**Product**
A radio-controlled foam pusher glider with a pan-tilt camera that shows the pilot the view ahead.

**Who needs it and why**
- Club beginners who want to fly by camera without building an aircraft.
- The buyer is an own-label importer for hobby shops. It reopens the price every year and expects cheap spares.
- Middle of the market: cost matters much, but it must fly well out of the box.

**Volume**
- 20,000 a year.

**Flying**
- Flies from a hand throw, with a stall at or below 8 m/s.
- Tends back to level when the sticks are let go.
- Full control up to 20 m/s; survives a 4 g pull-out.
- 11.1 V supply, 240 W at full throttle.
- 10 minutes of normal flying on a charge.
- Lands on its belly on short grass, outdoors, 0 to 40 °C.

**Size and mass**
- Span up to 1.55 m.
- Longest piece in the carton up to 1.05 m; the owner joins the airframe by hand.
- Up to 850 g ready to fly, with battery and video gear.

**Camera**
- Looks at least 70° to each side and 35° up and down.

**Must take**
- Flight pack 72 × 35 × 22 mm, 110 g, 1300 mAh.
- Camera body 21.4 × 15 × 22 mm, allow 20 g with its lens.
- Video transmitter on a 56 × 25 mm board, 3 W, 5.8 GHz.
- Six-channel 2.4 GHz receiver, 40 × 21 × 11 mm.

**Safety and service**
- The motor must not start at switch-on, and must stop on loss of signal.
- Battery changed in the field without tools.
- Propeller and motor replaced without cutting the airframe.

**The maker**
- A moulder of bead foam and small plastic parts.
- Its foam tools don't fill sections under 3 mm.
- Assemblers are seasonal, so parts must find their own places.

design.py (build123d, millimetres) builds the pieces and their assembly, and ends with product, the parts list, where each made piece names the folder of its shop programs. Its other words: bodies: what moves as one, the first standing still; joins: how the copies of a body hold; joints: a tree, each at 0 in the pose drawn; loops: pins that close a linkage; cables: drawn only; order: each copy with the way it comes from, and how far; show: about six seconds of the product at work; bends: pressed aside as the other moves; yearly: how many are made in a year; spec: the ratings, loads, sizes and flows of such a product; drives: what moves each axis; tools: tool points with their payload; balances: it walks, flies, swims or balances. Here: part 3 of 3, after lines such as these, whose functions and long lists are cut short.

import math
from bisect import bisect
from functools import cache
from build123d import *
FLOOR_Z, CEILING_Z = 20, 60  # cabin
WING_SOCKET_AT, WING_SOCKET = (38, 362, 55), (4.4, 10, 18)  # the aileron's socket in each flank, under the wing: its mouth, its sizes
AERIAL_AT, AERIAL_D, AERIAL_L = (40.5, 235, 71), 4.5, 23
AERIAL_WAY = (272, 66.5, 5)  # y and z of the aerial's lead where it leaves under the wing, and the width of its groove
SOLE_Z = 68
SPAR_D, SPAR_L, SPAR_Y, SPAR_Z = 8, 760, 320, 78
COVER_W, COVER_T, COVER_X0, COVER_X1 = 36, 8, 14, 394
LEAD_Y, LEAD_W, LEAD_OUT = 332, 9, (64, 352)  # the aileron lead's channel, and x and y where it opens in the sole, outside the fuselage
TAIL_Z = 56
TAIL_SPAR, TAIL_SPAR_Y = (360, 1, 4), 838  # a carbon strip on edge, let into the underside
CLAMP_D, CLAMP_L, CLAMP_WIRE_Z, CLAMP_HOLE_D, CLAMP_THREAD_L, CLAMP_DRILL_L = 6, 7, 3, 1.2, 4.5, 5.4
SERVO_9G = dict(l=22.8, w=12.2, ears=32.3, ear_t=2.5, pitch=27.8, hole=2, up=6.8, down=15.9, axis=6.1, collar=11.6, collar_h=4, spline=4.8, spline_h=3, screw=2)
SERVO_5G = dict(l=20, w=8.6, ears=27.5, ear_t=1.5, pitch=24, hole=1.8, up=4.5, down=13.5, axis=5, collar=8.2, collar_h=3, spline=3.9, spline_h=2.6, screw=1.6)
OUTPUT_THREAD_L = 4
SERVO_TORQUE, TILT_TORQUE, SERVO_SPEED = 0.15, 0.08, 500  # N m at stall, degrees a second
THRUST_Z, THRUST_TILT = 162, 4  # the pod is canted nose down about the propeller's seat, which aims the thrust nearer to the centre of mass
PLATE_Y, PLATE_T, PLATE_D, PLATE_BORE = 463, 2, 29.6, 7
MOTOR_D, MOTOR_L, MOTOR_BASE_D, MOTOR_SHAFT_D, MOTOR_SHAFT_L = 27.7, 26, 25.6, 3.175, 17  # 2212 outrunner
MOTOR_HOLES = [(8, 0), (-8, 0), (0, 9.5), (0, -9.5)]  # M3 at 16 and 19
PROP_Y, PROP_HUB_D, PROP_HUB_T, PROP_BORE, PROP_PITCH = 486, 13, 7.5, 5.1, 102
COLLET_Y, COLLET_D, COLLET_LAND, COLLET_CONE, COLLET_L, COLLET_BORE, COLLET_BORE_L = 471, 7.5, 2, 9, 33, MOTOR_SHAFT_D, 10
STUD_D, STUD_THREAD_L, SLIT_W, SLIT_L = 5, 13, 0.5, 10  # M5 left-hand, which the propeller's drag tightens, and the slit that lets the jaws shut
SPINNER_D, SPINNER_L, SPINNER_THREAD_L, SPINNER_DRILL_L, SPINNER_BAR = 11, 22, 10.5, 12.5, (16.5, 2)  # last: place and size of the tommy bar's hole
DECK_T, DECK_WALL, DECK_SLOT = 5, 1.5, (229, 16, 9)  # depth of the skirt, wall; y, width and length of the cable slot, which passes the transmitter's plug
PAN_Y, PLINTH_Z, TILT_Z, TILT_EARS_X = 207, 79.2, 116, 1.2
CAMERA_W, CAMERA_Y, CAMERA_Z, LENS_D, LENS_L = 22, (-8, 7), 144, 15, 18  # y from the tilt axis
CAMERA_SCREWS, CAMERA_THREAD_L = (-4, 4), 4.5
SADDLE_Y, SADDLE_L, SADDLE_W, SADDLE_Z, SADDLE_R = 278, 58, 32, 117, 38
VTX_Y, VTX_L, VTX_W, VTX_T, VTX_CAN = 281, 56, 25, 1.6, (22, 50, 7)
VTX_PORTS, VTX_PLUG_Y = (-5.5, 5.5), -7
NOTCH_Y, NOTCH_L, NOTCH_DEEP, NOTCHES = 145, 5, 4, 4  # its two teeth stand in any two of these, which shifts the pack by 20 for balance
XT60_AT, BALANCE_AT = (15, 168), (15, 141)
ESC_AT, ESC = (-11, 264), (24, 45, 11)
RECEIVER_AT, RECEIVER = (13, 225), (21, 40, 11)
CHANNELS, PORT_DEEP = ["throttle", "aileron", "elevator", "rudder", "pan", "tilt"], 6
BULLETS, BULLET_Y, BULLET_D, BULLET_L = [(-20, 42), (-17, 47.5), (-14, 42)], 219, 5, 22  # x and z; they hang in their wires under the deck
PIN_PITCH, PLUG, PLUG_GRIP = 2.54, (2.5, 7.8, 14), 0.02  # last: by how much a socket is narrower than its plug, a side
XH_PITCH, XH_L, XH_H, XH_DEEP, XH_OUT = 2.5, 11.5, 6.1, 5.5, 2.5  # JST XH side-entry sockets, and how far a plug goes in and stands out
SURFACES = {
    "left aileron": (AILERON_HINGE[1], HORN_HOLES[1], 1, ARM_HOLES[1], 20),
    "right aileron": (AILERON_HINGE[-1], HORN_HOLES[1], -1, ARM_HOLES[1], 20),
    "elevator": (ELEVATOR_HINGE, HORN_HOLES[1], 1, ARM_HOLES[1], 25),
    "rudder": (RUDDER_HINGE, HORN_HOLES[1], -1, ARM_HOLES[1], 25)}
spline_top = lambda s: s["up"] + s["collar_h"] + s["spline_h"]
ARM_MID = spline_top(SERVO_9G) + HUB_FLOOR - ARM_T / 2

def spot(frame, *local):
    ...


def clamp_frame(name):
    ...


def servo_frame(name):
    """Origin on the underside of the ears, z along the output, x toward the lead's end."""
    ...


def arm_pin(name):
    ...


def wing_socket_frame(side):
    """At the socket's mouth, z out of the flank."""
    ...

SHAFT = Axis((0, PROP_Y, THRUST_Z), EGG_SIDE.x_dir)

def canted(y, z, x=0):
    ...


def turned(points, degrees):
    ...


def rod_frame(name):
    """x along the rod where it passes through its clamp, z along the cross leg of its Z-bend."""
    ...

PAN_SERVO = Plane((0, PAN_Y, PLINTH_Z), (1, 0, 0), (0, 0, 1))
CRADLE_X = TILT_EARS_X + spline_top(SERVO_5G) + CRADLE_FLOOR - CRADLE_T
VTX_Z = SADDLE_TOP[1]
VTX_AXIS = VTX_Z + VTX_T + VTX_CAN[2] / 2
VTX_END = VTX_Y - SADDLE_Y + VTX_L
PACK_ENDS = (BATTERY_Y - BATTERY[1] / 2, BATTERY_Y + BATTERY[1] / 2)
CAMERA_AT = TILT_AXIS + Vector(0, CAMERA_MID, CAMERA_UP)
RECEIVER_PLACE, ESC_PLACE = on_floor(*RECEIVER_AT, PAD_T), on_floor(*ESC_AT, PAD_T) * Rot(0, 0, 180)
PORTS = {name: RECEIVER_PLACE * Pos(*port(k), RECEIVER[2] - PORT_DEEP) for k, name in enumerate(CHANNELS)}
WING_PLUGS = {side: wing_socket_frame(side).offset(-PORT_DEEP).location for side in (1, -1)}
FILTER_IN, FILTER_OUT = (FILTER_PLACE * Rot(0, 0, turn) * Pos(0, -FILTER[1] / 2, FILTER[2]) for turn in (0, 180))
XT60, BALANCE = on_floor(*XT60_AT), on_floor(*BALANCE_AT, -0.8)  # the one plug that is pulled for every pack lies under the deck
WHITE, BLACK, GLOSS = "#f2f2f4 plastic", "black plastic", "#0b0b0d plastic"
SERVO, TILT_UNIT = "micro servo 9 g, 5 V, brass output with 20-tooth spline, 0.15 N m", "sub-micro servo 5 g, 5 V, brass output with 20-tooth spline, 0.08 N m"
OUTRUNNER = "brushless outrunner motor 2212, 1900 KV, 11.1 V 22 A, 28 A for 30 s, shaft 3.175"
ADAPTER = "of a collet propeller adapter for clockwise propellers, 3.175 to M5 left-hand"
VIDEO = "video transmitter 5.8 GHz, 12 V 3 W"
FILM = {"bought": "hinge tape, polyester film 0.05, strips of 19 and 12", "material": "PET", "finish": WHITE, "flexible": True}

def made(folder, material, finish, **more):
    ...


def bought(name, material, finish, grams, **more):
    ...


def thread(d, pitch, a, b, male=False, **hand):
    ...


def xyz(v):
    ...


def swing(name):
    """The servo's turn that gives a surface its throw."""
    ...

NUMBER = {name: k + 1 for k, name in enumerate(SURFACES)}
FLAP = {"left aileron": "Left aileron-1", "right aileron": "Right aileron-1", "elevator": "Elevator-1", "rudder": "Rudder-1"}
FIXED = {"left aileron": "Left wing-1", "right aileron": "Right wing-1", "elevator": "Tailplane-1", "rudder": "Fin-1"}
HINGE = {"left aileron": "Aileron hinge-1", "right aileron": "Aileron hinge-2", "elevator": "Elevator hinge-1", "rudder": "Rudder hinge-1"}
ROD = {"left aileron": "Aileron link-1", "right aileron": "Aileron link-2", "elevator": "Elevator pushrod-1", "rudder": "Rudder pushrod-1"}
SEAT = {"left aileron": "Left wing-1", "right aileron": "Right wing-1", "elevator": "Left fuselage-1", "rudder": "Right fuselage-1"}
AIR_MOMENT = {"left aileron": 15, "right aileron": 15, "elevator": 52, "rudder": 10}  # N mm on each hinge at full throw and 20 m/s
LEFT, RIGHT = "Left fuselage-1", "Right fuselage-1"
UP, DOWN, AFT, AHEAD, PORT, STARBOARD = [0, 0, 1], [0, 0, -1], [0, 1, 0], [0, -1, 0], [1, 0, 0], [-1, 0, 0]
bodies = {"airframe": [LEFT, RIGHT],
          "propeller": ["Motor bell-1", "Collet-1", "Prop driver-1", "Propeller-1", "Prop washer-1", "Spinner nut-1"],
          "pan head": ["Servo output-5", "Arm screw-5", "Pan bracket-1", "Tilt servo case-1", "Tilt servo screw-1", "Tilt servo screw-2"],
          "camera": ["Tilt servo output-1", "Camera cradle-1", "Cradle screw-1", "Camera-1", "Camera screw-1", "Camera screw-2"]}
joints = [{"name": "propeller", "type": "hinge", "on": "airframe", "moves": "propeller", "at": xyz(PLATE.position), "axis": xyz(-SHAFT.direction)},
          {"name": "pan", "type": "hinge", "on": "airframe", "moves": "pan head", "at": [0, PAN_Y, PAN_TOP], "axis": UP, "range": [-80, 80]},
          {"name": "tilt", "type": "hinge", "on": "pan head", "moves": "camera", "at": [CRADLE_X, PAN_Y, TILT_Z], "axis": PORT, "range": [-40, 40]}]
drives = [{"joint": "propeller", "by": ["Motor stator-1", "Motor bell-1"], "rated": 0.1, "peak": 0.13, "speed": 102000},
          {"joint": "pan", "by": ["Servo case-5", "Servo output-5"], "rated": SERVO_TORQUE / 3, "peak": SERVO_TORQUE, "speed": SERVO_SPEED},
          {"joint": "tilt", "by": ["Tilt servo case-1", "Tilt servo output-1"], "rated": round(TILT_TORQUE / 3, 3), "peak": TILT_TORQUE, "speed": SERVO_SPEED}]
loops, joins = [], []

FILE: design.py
for name, k in NUMBER.items():
    frame, hole, side, arm, throw = SURFACES[name]
    output = xyz(servo_frame(name).z_dir * side)
    bodies[name] = [FLAP[name], f"Horn-{k}", f"Backing plate-{k}", f"Horn screw-{2 * k - 1}", f"Horn screw-{2 * k}"]
    bodies[f"{name} servo arm"] = [f"Servo output-{k}", f"Servo arm-{k}", f"Arm screw-{k}"]
    bodies[f"{name} rod"] = [ROD[name], f"Rod clamp-{k}", f"Set screw-{k}", f"Clip-{k}"]
    joints += [{"name": name, "type": "hinge", "on": "airframe", "moves": name, "at": xyz(frame.origin), "axis": xyz(frame.y_dir), "range": [-throw, throw], "flexes": HINGE[name]},
               {"name": f"{name} servo", "type": "hinge", "on": "airframe", "moves": f"{name} servo arm", "at": xyz(spot(servo_frame(name), 0, 0, ARM_MID)), "axis": output, "range": [-swing(name), swing(name)]},
               # the rudder's rod follows its curved sleeve by its own spring
               {"name": f"{name} rod", "type": "ball" if name == "rudder" else "hinge", "on": f"{name} servo arm", "moves": f"{name} rod", "at": xyz(arm_pin(name)), "axis": output}]
    loops.append({"between": [f"{name} rod", name], "at": xyz(spot(frame, 0, 0, hole)), "axis": xyz(frame.y_dir), **({"type": "ball"} if name == "rudder" else {})})
    drives.append({"joint": f"{name} servo", "by": [f"Servo case-{k}", f"Servo output-{k}"], "rated": SERVO_TORQUE / 3, "peak": SERVO_TORQUE, "speed": SERVO_SPEED})
    joins += [[HINGE[name], FIXED[name], "glue"], [HINGE[name], FLAP[name], "glue"], [f"Servo case-{k}", SEAT[name], "glue"], [f"Clip-{k}", f"Rod clamp-{k}", "snap"]]
joins += [[LEFT, RIGHT, "glue"], ["Boom stiffener-1", RIGHT, "glue"], ["Right pod shell-1", RIGHT, "glue"], ["Pod foot-1", "Right pod shell-1", "glue"], ["Pod foot-1", LEFT, "glue"],
          ["Tailplane-1", LEFT, "glue"], ["Tailplane-1", RIGHT, "glue"], ["Fin-1", LEFT, "glue"], ["Fin-1", RIGHT, "glue"], ["Fin-1", "Tailplane-1", "glue"], ["Tail spar-1", "Tailplane-1", "glue"],
          ["Elevator sleeve-1", LEFT, "glue"], ["Rudder sleeve-1", RIGHT, "glue"], ["Rudder sleeve-1", "Fin-1", "glue"], ["Y-lead socket-1", LEFT, "glue"], ["Y-lead socket-2", RIGHT, "glue"],
          ["Spar cover-1", "Left wing-1", "glue"], ["Spar cover-2", "Right wing-1", "glue"],
          ["Left wing-1", LEFT, "press"], ["Right wing-1", RIGHT, "press"], ["Left wing-1", "Right wing-1", "snap"],
          ["Collet-1", "Motor bell-1", "clamp"],  # the spinner nut draws the slit cone into the driver, which shuts it on the shaft
          ["Saddle-1", LEFT, "glue"], ["Saddle-1", RIGHT, "glue"], ["Strap-1", "Saddle-1", "tie"],
          ["Front band-1", "Deck-1", "tie"], ["Front band-1", LEFT, "tie"], ["Rear band-1", LEFT, "tie"], ["Rear band-1", "Receiver aerial-1", "tie"],  # closed bands that are stretched over, with no knot
          ["Transmitter board-1", "Saddle-1", "glue"],  # by a film of double-sided tape under the strap, which peels off
          ["Battery strap-1", RIGHT, "glue"], ["Battery pad-1", LEFT, "glue"],
          ["Foam pad-1", RIGHT, "glue"], ["Speed controller-1", "Foam pad-1", "glue"],
          ["Foam pad-2", LEFT, "glue"], ["Receiver-1", "Foam pad-2", "glue"], ["Board pad-1", RIGHT, "glue"], ["Filter board-1", "Board pad-1", "glue"],
          # plugs hold by their sprung contacts and are pulled by hand
          ["Battery plug-1", "Controller plug-1", "press"],
          *[[f"Servo plug-{k + 1}", socket, "press"] for k, socket in enumerate(["Receiver-1"] * len(CHANNELS) + ["Y-lead socket-1", "Y-lead socket-2"])],
          *[[f"Transmitter plug-{k}", "Transmitter module-1", "press"] for k in (1, 2)],
          *[join for k in (1, 2) for join in ([f"Video socket-{k}", "Filter board-1", "solder"], [f"Video plug-{k}", f"Video socket-{k}", "press"])]]


def put(copies, way=None, travel=None, **more):
    return {"put": copies.split(", "), **({"from": xyz(way), "travel": travel} if way is not None else {}), **more}


def servo_steps(name):
    k, out = NUMBER[name], servo_frame(name).z_dir
    return {"group": f"{name} servo", "steps": [put(f"Servo case-{k}, Servo output-{k}"), put(f"Servo arm-{k}", out, 10), put(f"Arm screw-{k}", out, 10)]}


def flap_steps(name):
    """A control surface on its hinge, then its horn, which is screwed down over the outer film, and its clamp."""
    k, frame, clamp = NUMBER[name], SURFACES[name][0], clamp_frame(name).z_dir
    out = frame.z_dir
    return [put(HINGE[name], frame.x_dir, 50), put(FLAP[name], frame.x_dir, 50), put(f"Horn-{k}", out, 20), put(f"Backing plate-{k}", -out, 20),
            put(f"Horn screw-{2 * k - 1}, Horn screw-{2 * k}", out, 25), put(f"Rod clamp-{k}", clamp, 10), put(f"Clip-{k}", -rod_frame(name).x_dir, 8)]


def rod_steps(name):
    # a sleeve is slid on to its rod before it is glued in, and the Z-bend is hooked into the arm before the arm is screwed on
    return [put(ROD[name], in_place="threaded"), put(f"Set screw-{NUMBER[name]}", clamp_frame(name).z_dir, 10)]


def wing_steps(name, cover):
    return {"group": name.replace("aileron", "wing"), "steps": [put(FIXED[name]), put(f"@{name} servo", DOWN, 30), put(cover, DOWN, 20), *flap_steps(name), *rod_steps(name)]}


RECEIVER_UP = Plane(RECEIVER_PLACE).z_dir
order = [
    *map(servo_steps, SURFACES),
    {"group": "motor", "steps": [put("Motor base-1, Motor stator-1, Motor bell-1, Motor bearing-1, Motor bearing-2"), put("Motor plate-1", SHAFT.direction, 25),
                                 put("Motor washer-1, Motor washer-2, Motor washer-3, Motor washer-4", SHAFT.direction, 25),
                                 put("Motor screw-1, Motor screw-2, Motor screw-3, Motor screw-4", SHAFT.direction, 25)]},
    {"group": "pod", "steps": [put("Right pod shell-1"), put("@motor", PORT, 40), put("Pod foot-1", PORT, 40), put("Left pod shell-1", PORT, 40),
                               put("Pod screw-1, Pod screw-2", PORT, 20), put("Pod screw-3, Pod screw-4", STARBOARD, 25)]},
    {"group": "tailplane", "steps": [put("Tailplane-1"), put("Tail spar-1", DOWN, 10), *flap_steps("elevator")]},
    {"group": "fin", "steps": [put("Fin-1"), *flap_steps("rudder")]},
    wing_steps("left aileron", "Spar cover-1"), wing_steps("right aileron", "Spar cover-2"),
    # the pan servo is tilted to get its lead through the deck's window
    {"group": "deck", "steps": [put("Deck-1"), put("Servo case-5, Servo output-5", UP, 30), put("Pan servo screw-1, Pan servo screw-2", UP, 20), put("Pan bracket-1", UP, 20), put("Arm screw-5", UP, 40),
                                put("Tilt servo case-1, Tilt servo output-1", STARBOARD, 30), put("Tilt servo screw-1, Tilt servo screw-2", STARBOARD, 20),
                                put("Camera cradle-1", PORT, 20), put("Cradle screw-1", PORT, 10), put("Camera-1", STARBOARD, 30), put("Camera screw-1, Camera screw-2", PORT, 10)]},
    {"group": "transmitter", "steps": [put("Saddle-1"), put("Transmitter board-1, Transmitter module-1", UP, 20), put("Strap-1", in_place="wound"), put("Video aerial-1", AFT, 20)]},
    {"group": "receiver", "steps": [put("Receiver-1"), put("Foam pad-2", DOWN, 10), put("Servo plug-1, Servo plug-3, Servo plug-5", RECEIVER_UP, 20), put("Servo plug-2, Servo plug-4, Servo plug-6", RECEIVER_UP, 20)]},
    {"group": "filter", "steps": [put("Filter board-1"), put("Video socket-1, Video socket-2", PORT, 10), put("Video plug-1", AFT, 10), put("Video plug-2", AHEAD, 10)]},
    {"group": "battery plugs", "steps": [put("Controller plug-1"), put("Battery plug-1", AHEAD, 15)]},
    # both halves are fitted out, the motor is plugged to its controller and all leads are laid forward before the fuselage is glued shut
    {"group": "left half", "steps": [put(LEFT), put("@elevator servo", PORT, 50), put("Y-lead socket-1", STARBOARD, 50), put("Battery pad-1", STARBOARD, 40)]},
    put(RIGHT), put("Boom stiffener-1", PORT, 20), put("@rudder servo", STARBOARD, 50), put("Y-lead socket-2", PORT, 50), put("@pod", PORT, 40),
    put("Foam pad-1", path=[[0, 0, 3], [40, 0, 0]]), put("Speed controller-1", path=[[0, 0, 3], [40, 0, 0]]), put("Bullet connector-1, Bullet connector-2, Bullet connector-3", PORT, 40),
    put("Board pad-1", PORT, 40), put("@filter", PORT, 40), put("Battery strap-1", PORT, 40), put("@left half", PORT, 60),
    put("@tailplane", AFT, 130), put("@fin", UP, 60), put("Elevator sleeve-1", PORT, 20), put("Rudder sleeve-1", STARBOARD, 20), *rod_steps("elevator"), *rod_steps("rudder"),
    put("@left wing", PORT, 70), put("Spar-1", STARBOARD, 430), put("@right wing", STARBOARD, 400), put("Servo plug-7", PORT, 15), put("Servo plug-8", STARBOARD, 15),
    put("@receiver", path=[[0, -7, 0], [0, 0, 100]]), put("Battery-1", path=[[0, 117, 0], [0, 0, 90]]), put("Balance plug-1", path=[[-15, 0, 8], [0, 45, 0], [0, 0, 80]]),
    put("Battery stop-1", path=[[0, 0, NOTCH_DEEP + 0.5], [0, 44, 0], [0, 0, 70]]), put("@battery plugs", path=[[0, 14, 2], [-15, 0, 0], [0, 0, 90]]),
    put("@deck", UP, 70), put("Front band-1", in_place="wound"), put("Receiver aerial-1", PORT, 10), put("Rear band-1", in_place="wound"),  # the bands are stretched over the nose
    put("@transmitter", UP, 30), put("Transmitter plug-1, Transmitter plug-2", AHEAD, 20),
    *[put(copy, SHAFT.direction, 35) for copy in ("Collet-1", "Prop driver-1", "Propeller-1", "Prop washer-1", "Spinner nut-1")]]


RED, DARK, YELLOW = "red rubber", "black rubber", "yellow rubber"
SERVO_CORES, CORE_D = ("#4a2418 rubber", RED, "#d9803a rubber"), 1.1  # ground, 5 V, signal
POLES, POWER_D = [(-3.6, RED), (3.6, DARK)], 3  # the XT60's pins; 14 AWG
PHASES, PHASE_D = (RED, YELLOW, DARK), 2.6  # 16 AWG silicone wire, 1.3 mm2, all the way from controller to motor
VTX_PLUGS = [(x, SADDLE_Y + VTX_PLUG_Y, SADDLE_Z + VTX_Z + VTX_T + 3) for x in VTX_PORTS]
XH_WIRES, ESC_ENDS = (0, -XH_OUT, 2.85), (9 - ESC[1] / 2, ESC[1] / 2)  # last: where the controller's supply and its phases leave
cables = []


def lay(d, cores, start, *points, end, across=PORT, end_across=None, moving=()):
    """Cores side by side, from a point and the way they leave, through points, to a point and the way they arrive; moving names the bodies that carry the first points."""
    spots = [Vector(p) for p in (start[0], *points, end[0])]
    ways = [Vector(way).normalized() for way in (start[1], *((b - here).normalized() + (here - a).normalized() for a, here, b in zip(spots, spots[1:], spots[2:])), end[1])]
    flats = [Vector(across)]
    for way in ways:
        flats.append((flats[-1] - way * way.dot(flats[-1])).normalized())
    if end_across:
        flats[-1] = Vector(end_across)
    for k, finish in enumerate(cores):
        through = zip([*moving, *["airframe"] * len(spots)], spots, flats[1:], ways)
        cables.append({"d": d, "finish": finish, "through": [[body, xyz(p + flat * d * (k - (len(cores) - 1) / 2)), xyz(way)] for body, p, flat, way in through]})


def on(place, *local):
    return (place * Pos(*local)).position


def to_receiver(channel, start, *points, aside=0, **more):
    """A flat three-core lead that ends in the channel's plug."""
    top = on(PORTS[channel], aside, 0, PLUG[2])
    lay(CORE_D, SERVO_CORES, start, *points, top + Vector(aside, math.copysign(6, Vector(points[-1]).Y - top.Y), 9 + 3 * (CHANNELS.index(channel) % 2)), end=(top, DOWN), end_across=AFT, **more)


def u_turn(y, z, r, way):
    """Three points of a half circle that a cable climbs, bulging aft (1) or ahead (-1)."""
    return [(y + way * u, z + v) for angle in (-50, 0, 50) for u, v in turned([(r, 0)], angle)]


def lead_exit(frame):
    return spot(frame, SERVO_9G["axis"], 0, 4 - SERVO_9G["down"]), frame.x_dir


def aileron_leads(name):
    """From the servo along the wing's channel and out of its sole to the socket in the flank, and from that socket forward as a branch of the Y-lead."""
    start, side, z = lead_exit(servo_frame(name)), SURFACES[name][2], SOLE_Z + COVER_T + 2
    inboard, out = lambda run, y: (start[0].X - side * run, y, z), (side, 0, 0)
    (x, y), (_, socket_y, socket_z) = LEAD_OUT, WING_SOCKET_AT
    lay(CORE_D, SERVO_CORES, start, inboard(1, LEAD_Y + 7), inboard(8, LEAD_Y + 1), inboard(18, LEAD_Y), (side * (x + 20), LEAD_Y, z), (side * (x + 7), LEAD_Y + 0.5, z), (side * x, LEAD_Y + 7, z - 0.5),
        (side * x, y - 6, SOLE_Z), (side * (x + 2), y + 2, socket_z + 2), (side * (x - 6), socket_y, socket_z), end=(on(WING_PLUGS[side], 0, 0, PLUG[2]), (-side, 0, 0)), across=UP)
    to_receiver("aileron", (spot(wing_socket_frame(side), 0, 0, -WING_SOCKET[2]), (-side, 0, 0)), (side * 11, socket_y, socket_z), (side * 5, socket_y - 6, socket_z - 1), (side * 2, 343, 53), (side * 2, 305, 53), (7 + 2 * side, 270, 54),
                aside=side * CORE_D / 2, across=AFT)

# Rails
#   11.1 V, 32 A: flight pack, XT60 plug (60 A), speed controller (30 A, 40 A for ten seconds). Unplugging the XT60 isolates everything; the balance lead serves only the charger.
#   Three phases: speed controller, 3.5 mm bullets, rear bay, motor well, pylon, motor (22 A). Full throttle takes 16 A for 17,000 rpm and 6 N, on a fresh pack 19 A for 7 N.
#     No encoder: the controller senses back-EMF and brakes electrically.
#   5 V, 5 A: the controller's switching regulator, throttle lead, receiver, six servos (0.5 A each at stall; each has its own potentiometer and H-bridge).
#   11.1 V, 0.4 A: a tap on the controller's supply pads, filter board (1 A fuse), video transmitter, camera.
# Signals
#   Aerial, coaxial lead, receiver. Channel 1: speed controller; 2: Y-lead to both ailerons; 3: elevator; 4: rudder; 5: pan; 6: tilt. Video: camera lead, transmitter, whip.
#   There is no stop button: the controller arms only at low throttle, and cuts the motor when the signal is lost, when it stalls or overheats, or at 3 V a cell.
#   A flight pack has no fuse or protection board of its own, since either would stop the servos too; it is charged outside, on a balancing charger.
for k, (x, finish) in zip((-1, 1), POLES):
    pin, z = XT60_AT[0] + x, 58 - 2 * k
    lay(POWER_D, [finish], ((9, PACK_ENDS[1], z), AFT), (9, 122, z), (10 + k / 2, 134, z - 2), (pin - 1, 144, 45), (pin, 149, 31), end=(on(XT60, x, -8, 4), AFT))
    lay(POWER_D, [finish], (on(XT60, x, 16, 4), AFT), (pin - 1, 203, 37), (3 + x, 222, 48), (x / 2 - 5, 245, 53), (1.5 * x - 9, 275, 51), (2 * x + ESC_AT[0], 286, 46), (2.2 * x + ESC_AT[0], 291, 36), end=(on(ESC_PLACE, -2.2 * x, ESC_ENDS[0], 4), AHEAD))
for k, (x, z), finish in zip((-1, 0, 1), BULLETS, PHASES):
    lay(PHASE_D, [finish], (on(ESC_PLACE, 4 - 4 * k, ESC_ENDS[1], 4), AHEAD), (x, 222, 24), (x, 210, 24), *[(x, y, high) for y, high in u_turn(BULLET_Y - BULLET_L / 2, (z + 24) / 2, (z - 24) / 2, -1)], end=((x, BULLET_Y - BULLET_L / 2, z), AFT))
    lay(PHASE_D, [finish], ((x, BULLET_Y + BULLET_L / 2, z), AFT), (PHASE_D * k - 13, 262, 37), (PHASE_D * k - 10, 285, 35), (PHASE_D * k - 5, 312, 25),
        *[(PHASE_D * k, y, z) for y, z in ((345, 23), (384, 22.5), (394, 22.5), *u_turn(395, 31, 8.5, 1), (390, 39.5), *u_turn(385, 48, 8.5, -1), (387, 56.5), (400, 56.5), (416, 56), (426, 60),
                                            (429, 70), (429, 105), (430, 125), (437, 136))],
        canted(451, 142, PHASE_D * k), canted(458, 145, PHASE_D * k), end=(canted(PLATE_Y - 2, THRUST_Z - MOTOR_BASE_D / 2, PHASE_D * k), (0, 1, 2)))
to_receiver("throttle", (on(ESC_PLACE, -8, ESC_ENDS[1], 4), AHEAD), (-3, 230, 29), (0, 224, 38))
aileron_leads("left aileron")
aileron_leads("right aileron")
to_receiver("elevator", lead_exit(servo_frame("elevator")), (8, 339, 44), (9, 331, 38), (10, 300, 39), (11, 270, 47))
to_receiver("rudder", lead_exit(servo_frame("rudder")), (-8, 339, 44), (-8, 331, 38), (1, 300, 40), (14, 275, 40), (15, 258, 46))
to_receiver("pan", lead_exit(PAN_SERVO), (14, 207, 66), (19, 213, 61), (20, 222, 56), (20, 218, 47), (19, 209, 50), (17, 211, 58), (17, 222, 60), across=AFT)
to_receiver("tilt", ((TILT_EARS_X - SERVO_5G["down"], PAN_Y, TILT_Z - 11), STARBOARD), (-18, 200, 102), (-2, 190, 96), (17, 190, 92), (28, 198, 89), (29, 209, 90), (24, 219, 95), (13, 226, 96),
            (4.5, DECK_SLOT[0], 85), (4.5, DECK_SLOT[0], 72), (3, 220, 60), (1, 192, 58), (1, 184, 52), (2, 192, 46), (8, 211, 54), (16, 224, 66), across=UP, moving=["pan head", "pan head"])
lay(1.2, (RED, YELLOW, "blue rubber", DARK), ((9, PACK_ENDS[1], 44), AFT), (9, 122, 43), (11, 131, 36), (14, 132, 28), end=(on(BALANCE, *XH_WIRES), AFT), across=UP)
lay(CORE_D, (DARK, RED), (on(ESC_PLACE, 10.5, ESC_ENDS[0], 2), AFT), (-22.5, 286, 29), (-22.5, 277, 35), (-22.5, 230, 34), (-22.5, 198, 33), end=(on(FILTER_IN, *XH_WIRES), AHEAD))
lay(CORE_D, (DARK, RED), (on(FILTER_OUT, *XH_WIRES), AHEAD), (-19, 132, 40), (-20, 141, 48), (-20, 175, 52), (-16, 210, 55), (-6, 226, 62),
    (-5, DECK_SLOT[0], 74), (-5, DECK_SLOT[0], 88), (-6, 228, 117), (-6, 231, 131), (-6, 240, 138), (-6, 254, 139), end=(VTX_PLUGS[0], AFT))
lay(0.8, (RED, DARK, DARK), ((3, PAN_Y + CAMERA_Y[1], CAMERA_Z - 4), (0, 3, -4)), (3, 219, 128), (1, 220, 112), (-1, 221, 98), (-1, 227, 92), (1, 233, 100), (5, 233, 121), (5.5, 241, 131), (5.5, 255, 135),
    end=(VTX_PLUGS[1], AFT), moving=["camera"])
lay(CORE_D, [DARK], (on(RECEIVER_PLACE, 7, RECEIVER[1] / 2, 6), AFT), (20, 264, 35), (19.5, AERIAL_WAY[0], 56), (26, *AERIAL_WAY[:2]), (36, *AERIAL_WAY[:2]),
    (42, AERIAL_WAY[0] - 6, AERIAL_WAY[1] + 1),
    end=((AERIAL_AT[0], AERIAL_AT[1] + AERIAL_L, AERIAL_AT[2]), (0, -3, 1)))

# The check before a flight, with the motor running: roll, pitch and yaw to each side while the camera looks round.
STICKS = [(1, 0, 0, 70, 0), (-1, 0, 0, 0, 35), (0, 1, 0, -70, 0), (0, -1, 1, -40, -35), (1, 0, -1, 30, -20), (0, 0, 0, 0, 0)]  # roll, pitch, yaw, pan, tilt
show = [{"move": {"propeller": 720 * (k + 1), "pan": pan, "tilt": tilt, **{f"{name} servo": stick * (swing(name) - 1) for name, stick in zip(SURFACES, (roll, -roll, pitch, yaw))}},
         "seconds": 1, "steady": True}
        for k, (roll, pitch, yaw, pan, tilt) in enumerate(STICKS)]

product = {
    "name": "Foam pusher glider with a pan-tilt camera",
    "yearly": 20000,
    "pieces": {
        "Left fuselage": made("left_fuselage", "foam", WHITE),
        "Right fuselage": made("right_fuselage", "foam", WHITE),
        "Left wing": made("left_wing", "foam", WHITE),
        "Right wing": made("right_wing", "foam", WHITE),
        "Spar cover": made("spar_cover", "foam", WHITE),
        "Left aileron": made("left_aileron", "foam", WHITE),
        "Right aileron": made("right_aileron", "foam", WHITE),
        "Tailplane": made("tailplane", "foam", WHITE),
        "Elevator": made("elevator", "foam", WHITE),
        "Fin": made("fin", "foam", WHITE),
        "Rudder": made("rudder", "foam", WHITE),
        "Battery stop": made("battery_stop", "foam", WHITE),
        "Horn": made("horn", "PA6", BLACK),
        "Backing plate": made("backing_plate", "PA6", BLACK),
        "Aileron link": made("aileron_link", "stainless spring steel 301", "stainless steel"),
        "Elevator pushrod": made("elevator_pushrod", "stainless spring steel 301", "stainless steel", flexible=True),
        "Rudder pushrod": made("rudder_pushrod", "stainless spring steel 301", "stainless steel", flexible=True),
        "Elevator sleeve": made("elevator_sleeve", "PA6", "#c8b814 plastic"),
        "Rudder sleeve": made("rudder_sleeve", "PA6", "#c8b814 plastic", flexible=True),
        "Left pod shell": made("left_pod_shell", "ABS", GLOSS),
        "Pod foot": made("pod_foot", "ABS", GLOSS),
        "Right pod shell": made("right_pod_shell", "ABS", GLOSS),
        "Motor plate": made("motor_plate", "PA6-GF30", BLACK),
        "Propeller": made("propeller", "PA6-GF30", "#77777a plastic"),
        "Deck": made("deck", "ABS", GLOSS),
        "Pan bracket": made("pan_bracket", "PA6-GF30", BLACK),
        "Camera cradle": made("camera_cradle", "PA6-GF30", BLACK),
        "Saddle": made("saddle", "spruce", "spruce"),
        "Filter board": made("filter_board", "FR4", "green"),
        "Spar": bought("pultruded glass fibre tube 8 x 6", "glass fibre", "#d8d4b8 plastic", 30),
        "Boom stiffener": bought("pultruded carbon fibre tube 5 x 3", "carbon fibre", BLACK, 7),
        "Tail spar": bought("pultruded carbon fibre strip 4 x 1", "carbon fibre", BLACK, 2.2),
        "Rod clamp": bought("pushrod connector for 1 mm wire, pin 2, M3", "brass", "brass", 1.4, threads=[thread(3, 0.5, (0, 0, CLAMP_L), (0, 0, CLAMP_L - CLAMP_THREAD_L))]),
        "Collet": bought(f"collet {ADAPTER}", "aluminium", "aluminium", 2, threads=[thread(STUD_D, 0.8, (0, 0, COLLET_L), (0, 0, COLLET_L - STUD_THREAD_L), True, left=True)]),
        "Prop driver": bought(f"driver {ADAPTER}", "aluminium", "aluminium", 3.3),
        "Prop washer": bought(f"washer {ADAPTER}", "aluminium", "aluminium", 0.5),
        "Spinner nut": bought(f"spinner nut {ADAPTER}", "aluminium", "#8e1424 anodised aluminium", 3.3, threads=[thread(STUD_D, 0.8, (0, 0, 0), (0, 0, SPINNER_THREAD_L), left=True)]),
        "Aileron hinge": FILM, "Elevator hinge": FILM, "Rudder hinge": FILM,
        "Servo case": bought(SERVO, "pa6, glass-filled", BLACK, 7.9),
        "Servo output": bought(SERVO, "brass", "brass", 0.7, threads=[thread(2, 0.4, (0, 0, spline_top(SERVO_9G)), (0, 0, spline_top(SERVO_9G) - OUTPUT_THREAD_L))]),
        "Servo arm": bought(SERVO, "pom", BLACK, 0.4),
        "Tilt servo case": bought(TILT_UNIT, "pa6, glass-filled", BLACK, 4.6),
        "Tilt servo output": bought(TILT_UNIT, "brass", "brass", 0.4, threads=[thread(1.6, 0.35, (0, 0, spline_top(SERVO_5G)), (0, 0, spline_top(SERVO_5G) - OUTPUT_THREAD_L))]),
        "Motor base": bought(OUTRUNNER, "aluminium 7075", "aluminium", 5, threads=[thread(3, 0.5, (x, y, 0), (x, y, 3.5)) for x, y in MOTOR_HOLES]),
        "Motor stator": bought(OUTRUNNER, "copper on silicon steel", "copper", 23),
        "Motor bell": bought(OUTRUNNER, "aluminium and steel", "grey anodised", 20),
        "Motor bearing": bought(OUTRUNNER, "bearing steel", "steel", 0.9),
        "Camera": bought("CCD board camera 12 V 1.2 W with M12 lens and two brass M2 inserts", "ABS", "#17181b plastic", 14, threads=[thread(2, 0.4, (CRADLE_X, 0, z), (CRADLE_X - CAMERA_THREAD_L, 0, z)) for z in CAMERA_SCREWS]),
        "Transmitter board": bought(VIDEO, "FR4", "#1d3324 plastic", 7),
        "Transmitter module": bought(VIDEO, "tinned steel", "#7d8082 paint", 12, threads=[thread(6.35, 0.706, (0, VTX_END + 8, VTX_AXIS), (0, VTX_END + 2, VTX_AXIS), True)]),
        "Transmitter plug": bought("lead plug, 3 pins at 2.54, keyed", "PA6", BLACK, 0.8),
        "Video aerial": bought("whip aerial 5.8 GHz with elbow, SMA", "TPE", BLACK, 8, threads=[thread(6.35, 0.706, (0, 0, 0), (0, 5, 0))]),
        "Strap": bought("hook-and-loop strap 12 wide", "fabric", "#232c45 fabric", 1.5),
        "Front band": bought("rubber band 80 x 4 x 1", "rubber NR", "#c9b48c rubber", 0.8),
        "Rear band": bought("rubber band 100 x 4 x 1", "rubber NR", "#c9b48c rubber", 1),
        "Battery": bought("lithium polymer flight pack 3S 11.1 V 1300 mAh 25C with balance lead", "lithium polymer cells", "#2a4a9c plastic", 110),
        "Battery strap": bought("loop tape 20 wide", "fabric", "#b02020 fabric", 1.5, flexible=True),
        "Battery pad": bought("hook tape 20 wide, self-adhesive", "fabric", "black fabric", 0.3),
        "Battery plug": bought("XT60 plug, female, 60 A", "PA6", "#e2b400 plastic", 3.5),
        "Controller plug": bought("XT60 plug, male, 60 A", "PA6", "#e2b400 plastic", 3.5),
        "Speed controller": bought("brushless speed controller 30 A, 11.1 V, with 5 V 5 A switching regulator, and low-voltage, stall and thermal cut-offs", "FR4", "#b02020 plastic", 22),
        "Receiver": bought("receiver 2.4 GHz, 6 channels, 5 V 0.2 W", "ABS", "#30343a plastic", 9),
        "Receiver aerial": bought("sleeve dipole aerial 2.4 GHz on coaxial lead", "PVC", BLACK, 0.6),
        "Foam pad": bought("double-sided foam tape 16 x 32 x 1", "foam", "white plastic", 0.1),
        "Board pad": bought("double-sided foam tape 14 x 20 x 2", "foam", "white plastic", 0.1),
        "Y-lead socket": bought("servo socket of a Y-lead, 3 pins at 2.54", "PA6", BLACK, 0.8),
        "Servo plug": bought("servo plug, 3 pins at 2.54, keyed", "PA6", BLACK, 0.4),
        "Balance plug": bought("JST XH plug, 4 pins", "PA6", "white plastic", 0.3),
        "Video socket": bought("JST XH socket, 2 pins, side entry", "PA6", "white plastic", 0.2),
        "Video plug": bought("JST XH plug, 2 pins", "PA6", "white plastic", 0.2),
        "Bullet connector": bought("bullet connector pair 3.5 mm, 40 A, sleeved", "brass", BLACK, 1.3),
        "Horn screw": {"bought": "TAPPING 2.2x6.5", "finish": "blackened steel"},
        "Pod screw": {"bought": "TAPPING 2.2x9.5"},
        "Pan servo screw": {"bought": "TAPPING 2x8"},
        "Tilt servo screw": {"bought": "TAPPING 1.7x5"},
        # the machine screws of motor, servos, camera and rod clamps go in with thread-locker
        "Arm screw": {"bought": "ISO7045 M2x4"},
        "Camera screw": {"bought": "ISO7045 M2x6", "finish": "blackened steel"},
        "Cradle screw": {"bought": "ISO7045 M1.6x5"},
        "Motor screw": {"bought": "ISO7380 M3x6"},
        "Motor washer": {"bought": "ISO7089 M3"},
        "Set screw": {"bought": "ISO4026 M3x4"},
        "Clip": {"bought": "DIN6799 1.5"},
    },
    "bodies": bodies, "joins": joins, "joints": joints, "loops": loops, "drives": drives, "cables": cables, "order": order,
    "bends": [[ROD[name], f"{name.capitalize()} sleeve-1"] for name in ("elevator", "rudder")],
    "tools": [{"on": "Camera-1", "at": xyz(CAMERA_AT), "payload_kg": 0.02}, {"on": LEFT, "at": [0, SPAR_Y, FLOOR_Z], "payload_kg": 0.2}],
    "balances": True,
    "show": show,
    "spec": {"size": [1370, 917, None], "volts": 11.1, "watts": 240,
             "grams": 750,
             "work": [{"drive": f"{name} servo", "by": "motor", "out": name, "travel": 2 * SURFACES[name][4], "newtons": AIR_MOMENT[name], "rated": 1000 * SERVO_TORQUE / 3} for name in SURFACES],
             "loads": [{"on": f"{side} wing-1", "newtons": 15, "way": UP, "at": [x, SPAR_Y, SOLE_Z]} for side, x in (("Left", 290), ("Right", -290))]  # a pull-out at 4 g
             + [{"on": "Tailplane-1", "newtons": 4.5, "way": DOWN, "at": [x, TAIL_SPAR_Y, TAIL_Z]} for x in (110, -110)]  # full elevator at 20 m/s
             + [{"on": "Propeller-1", "newtons": 7.5, "way": xyz(-SHAFT.direction), "at": xyz(canted(PROP_Y + PROP_HUB_T, THRUST_Z))}]},
}
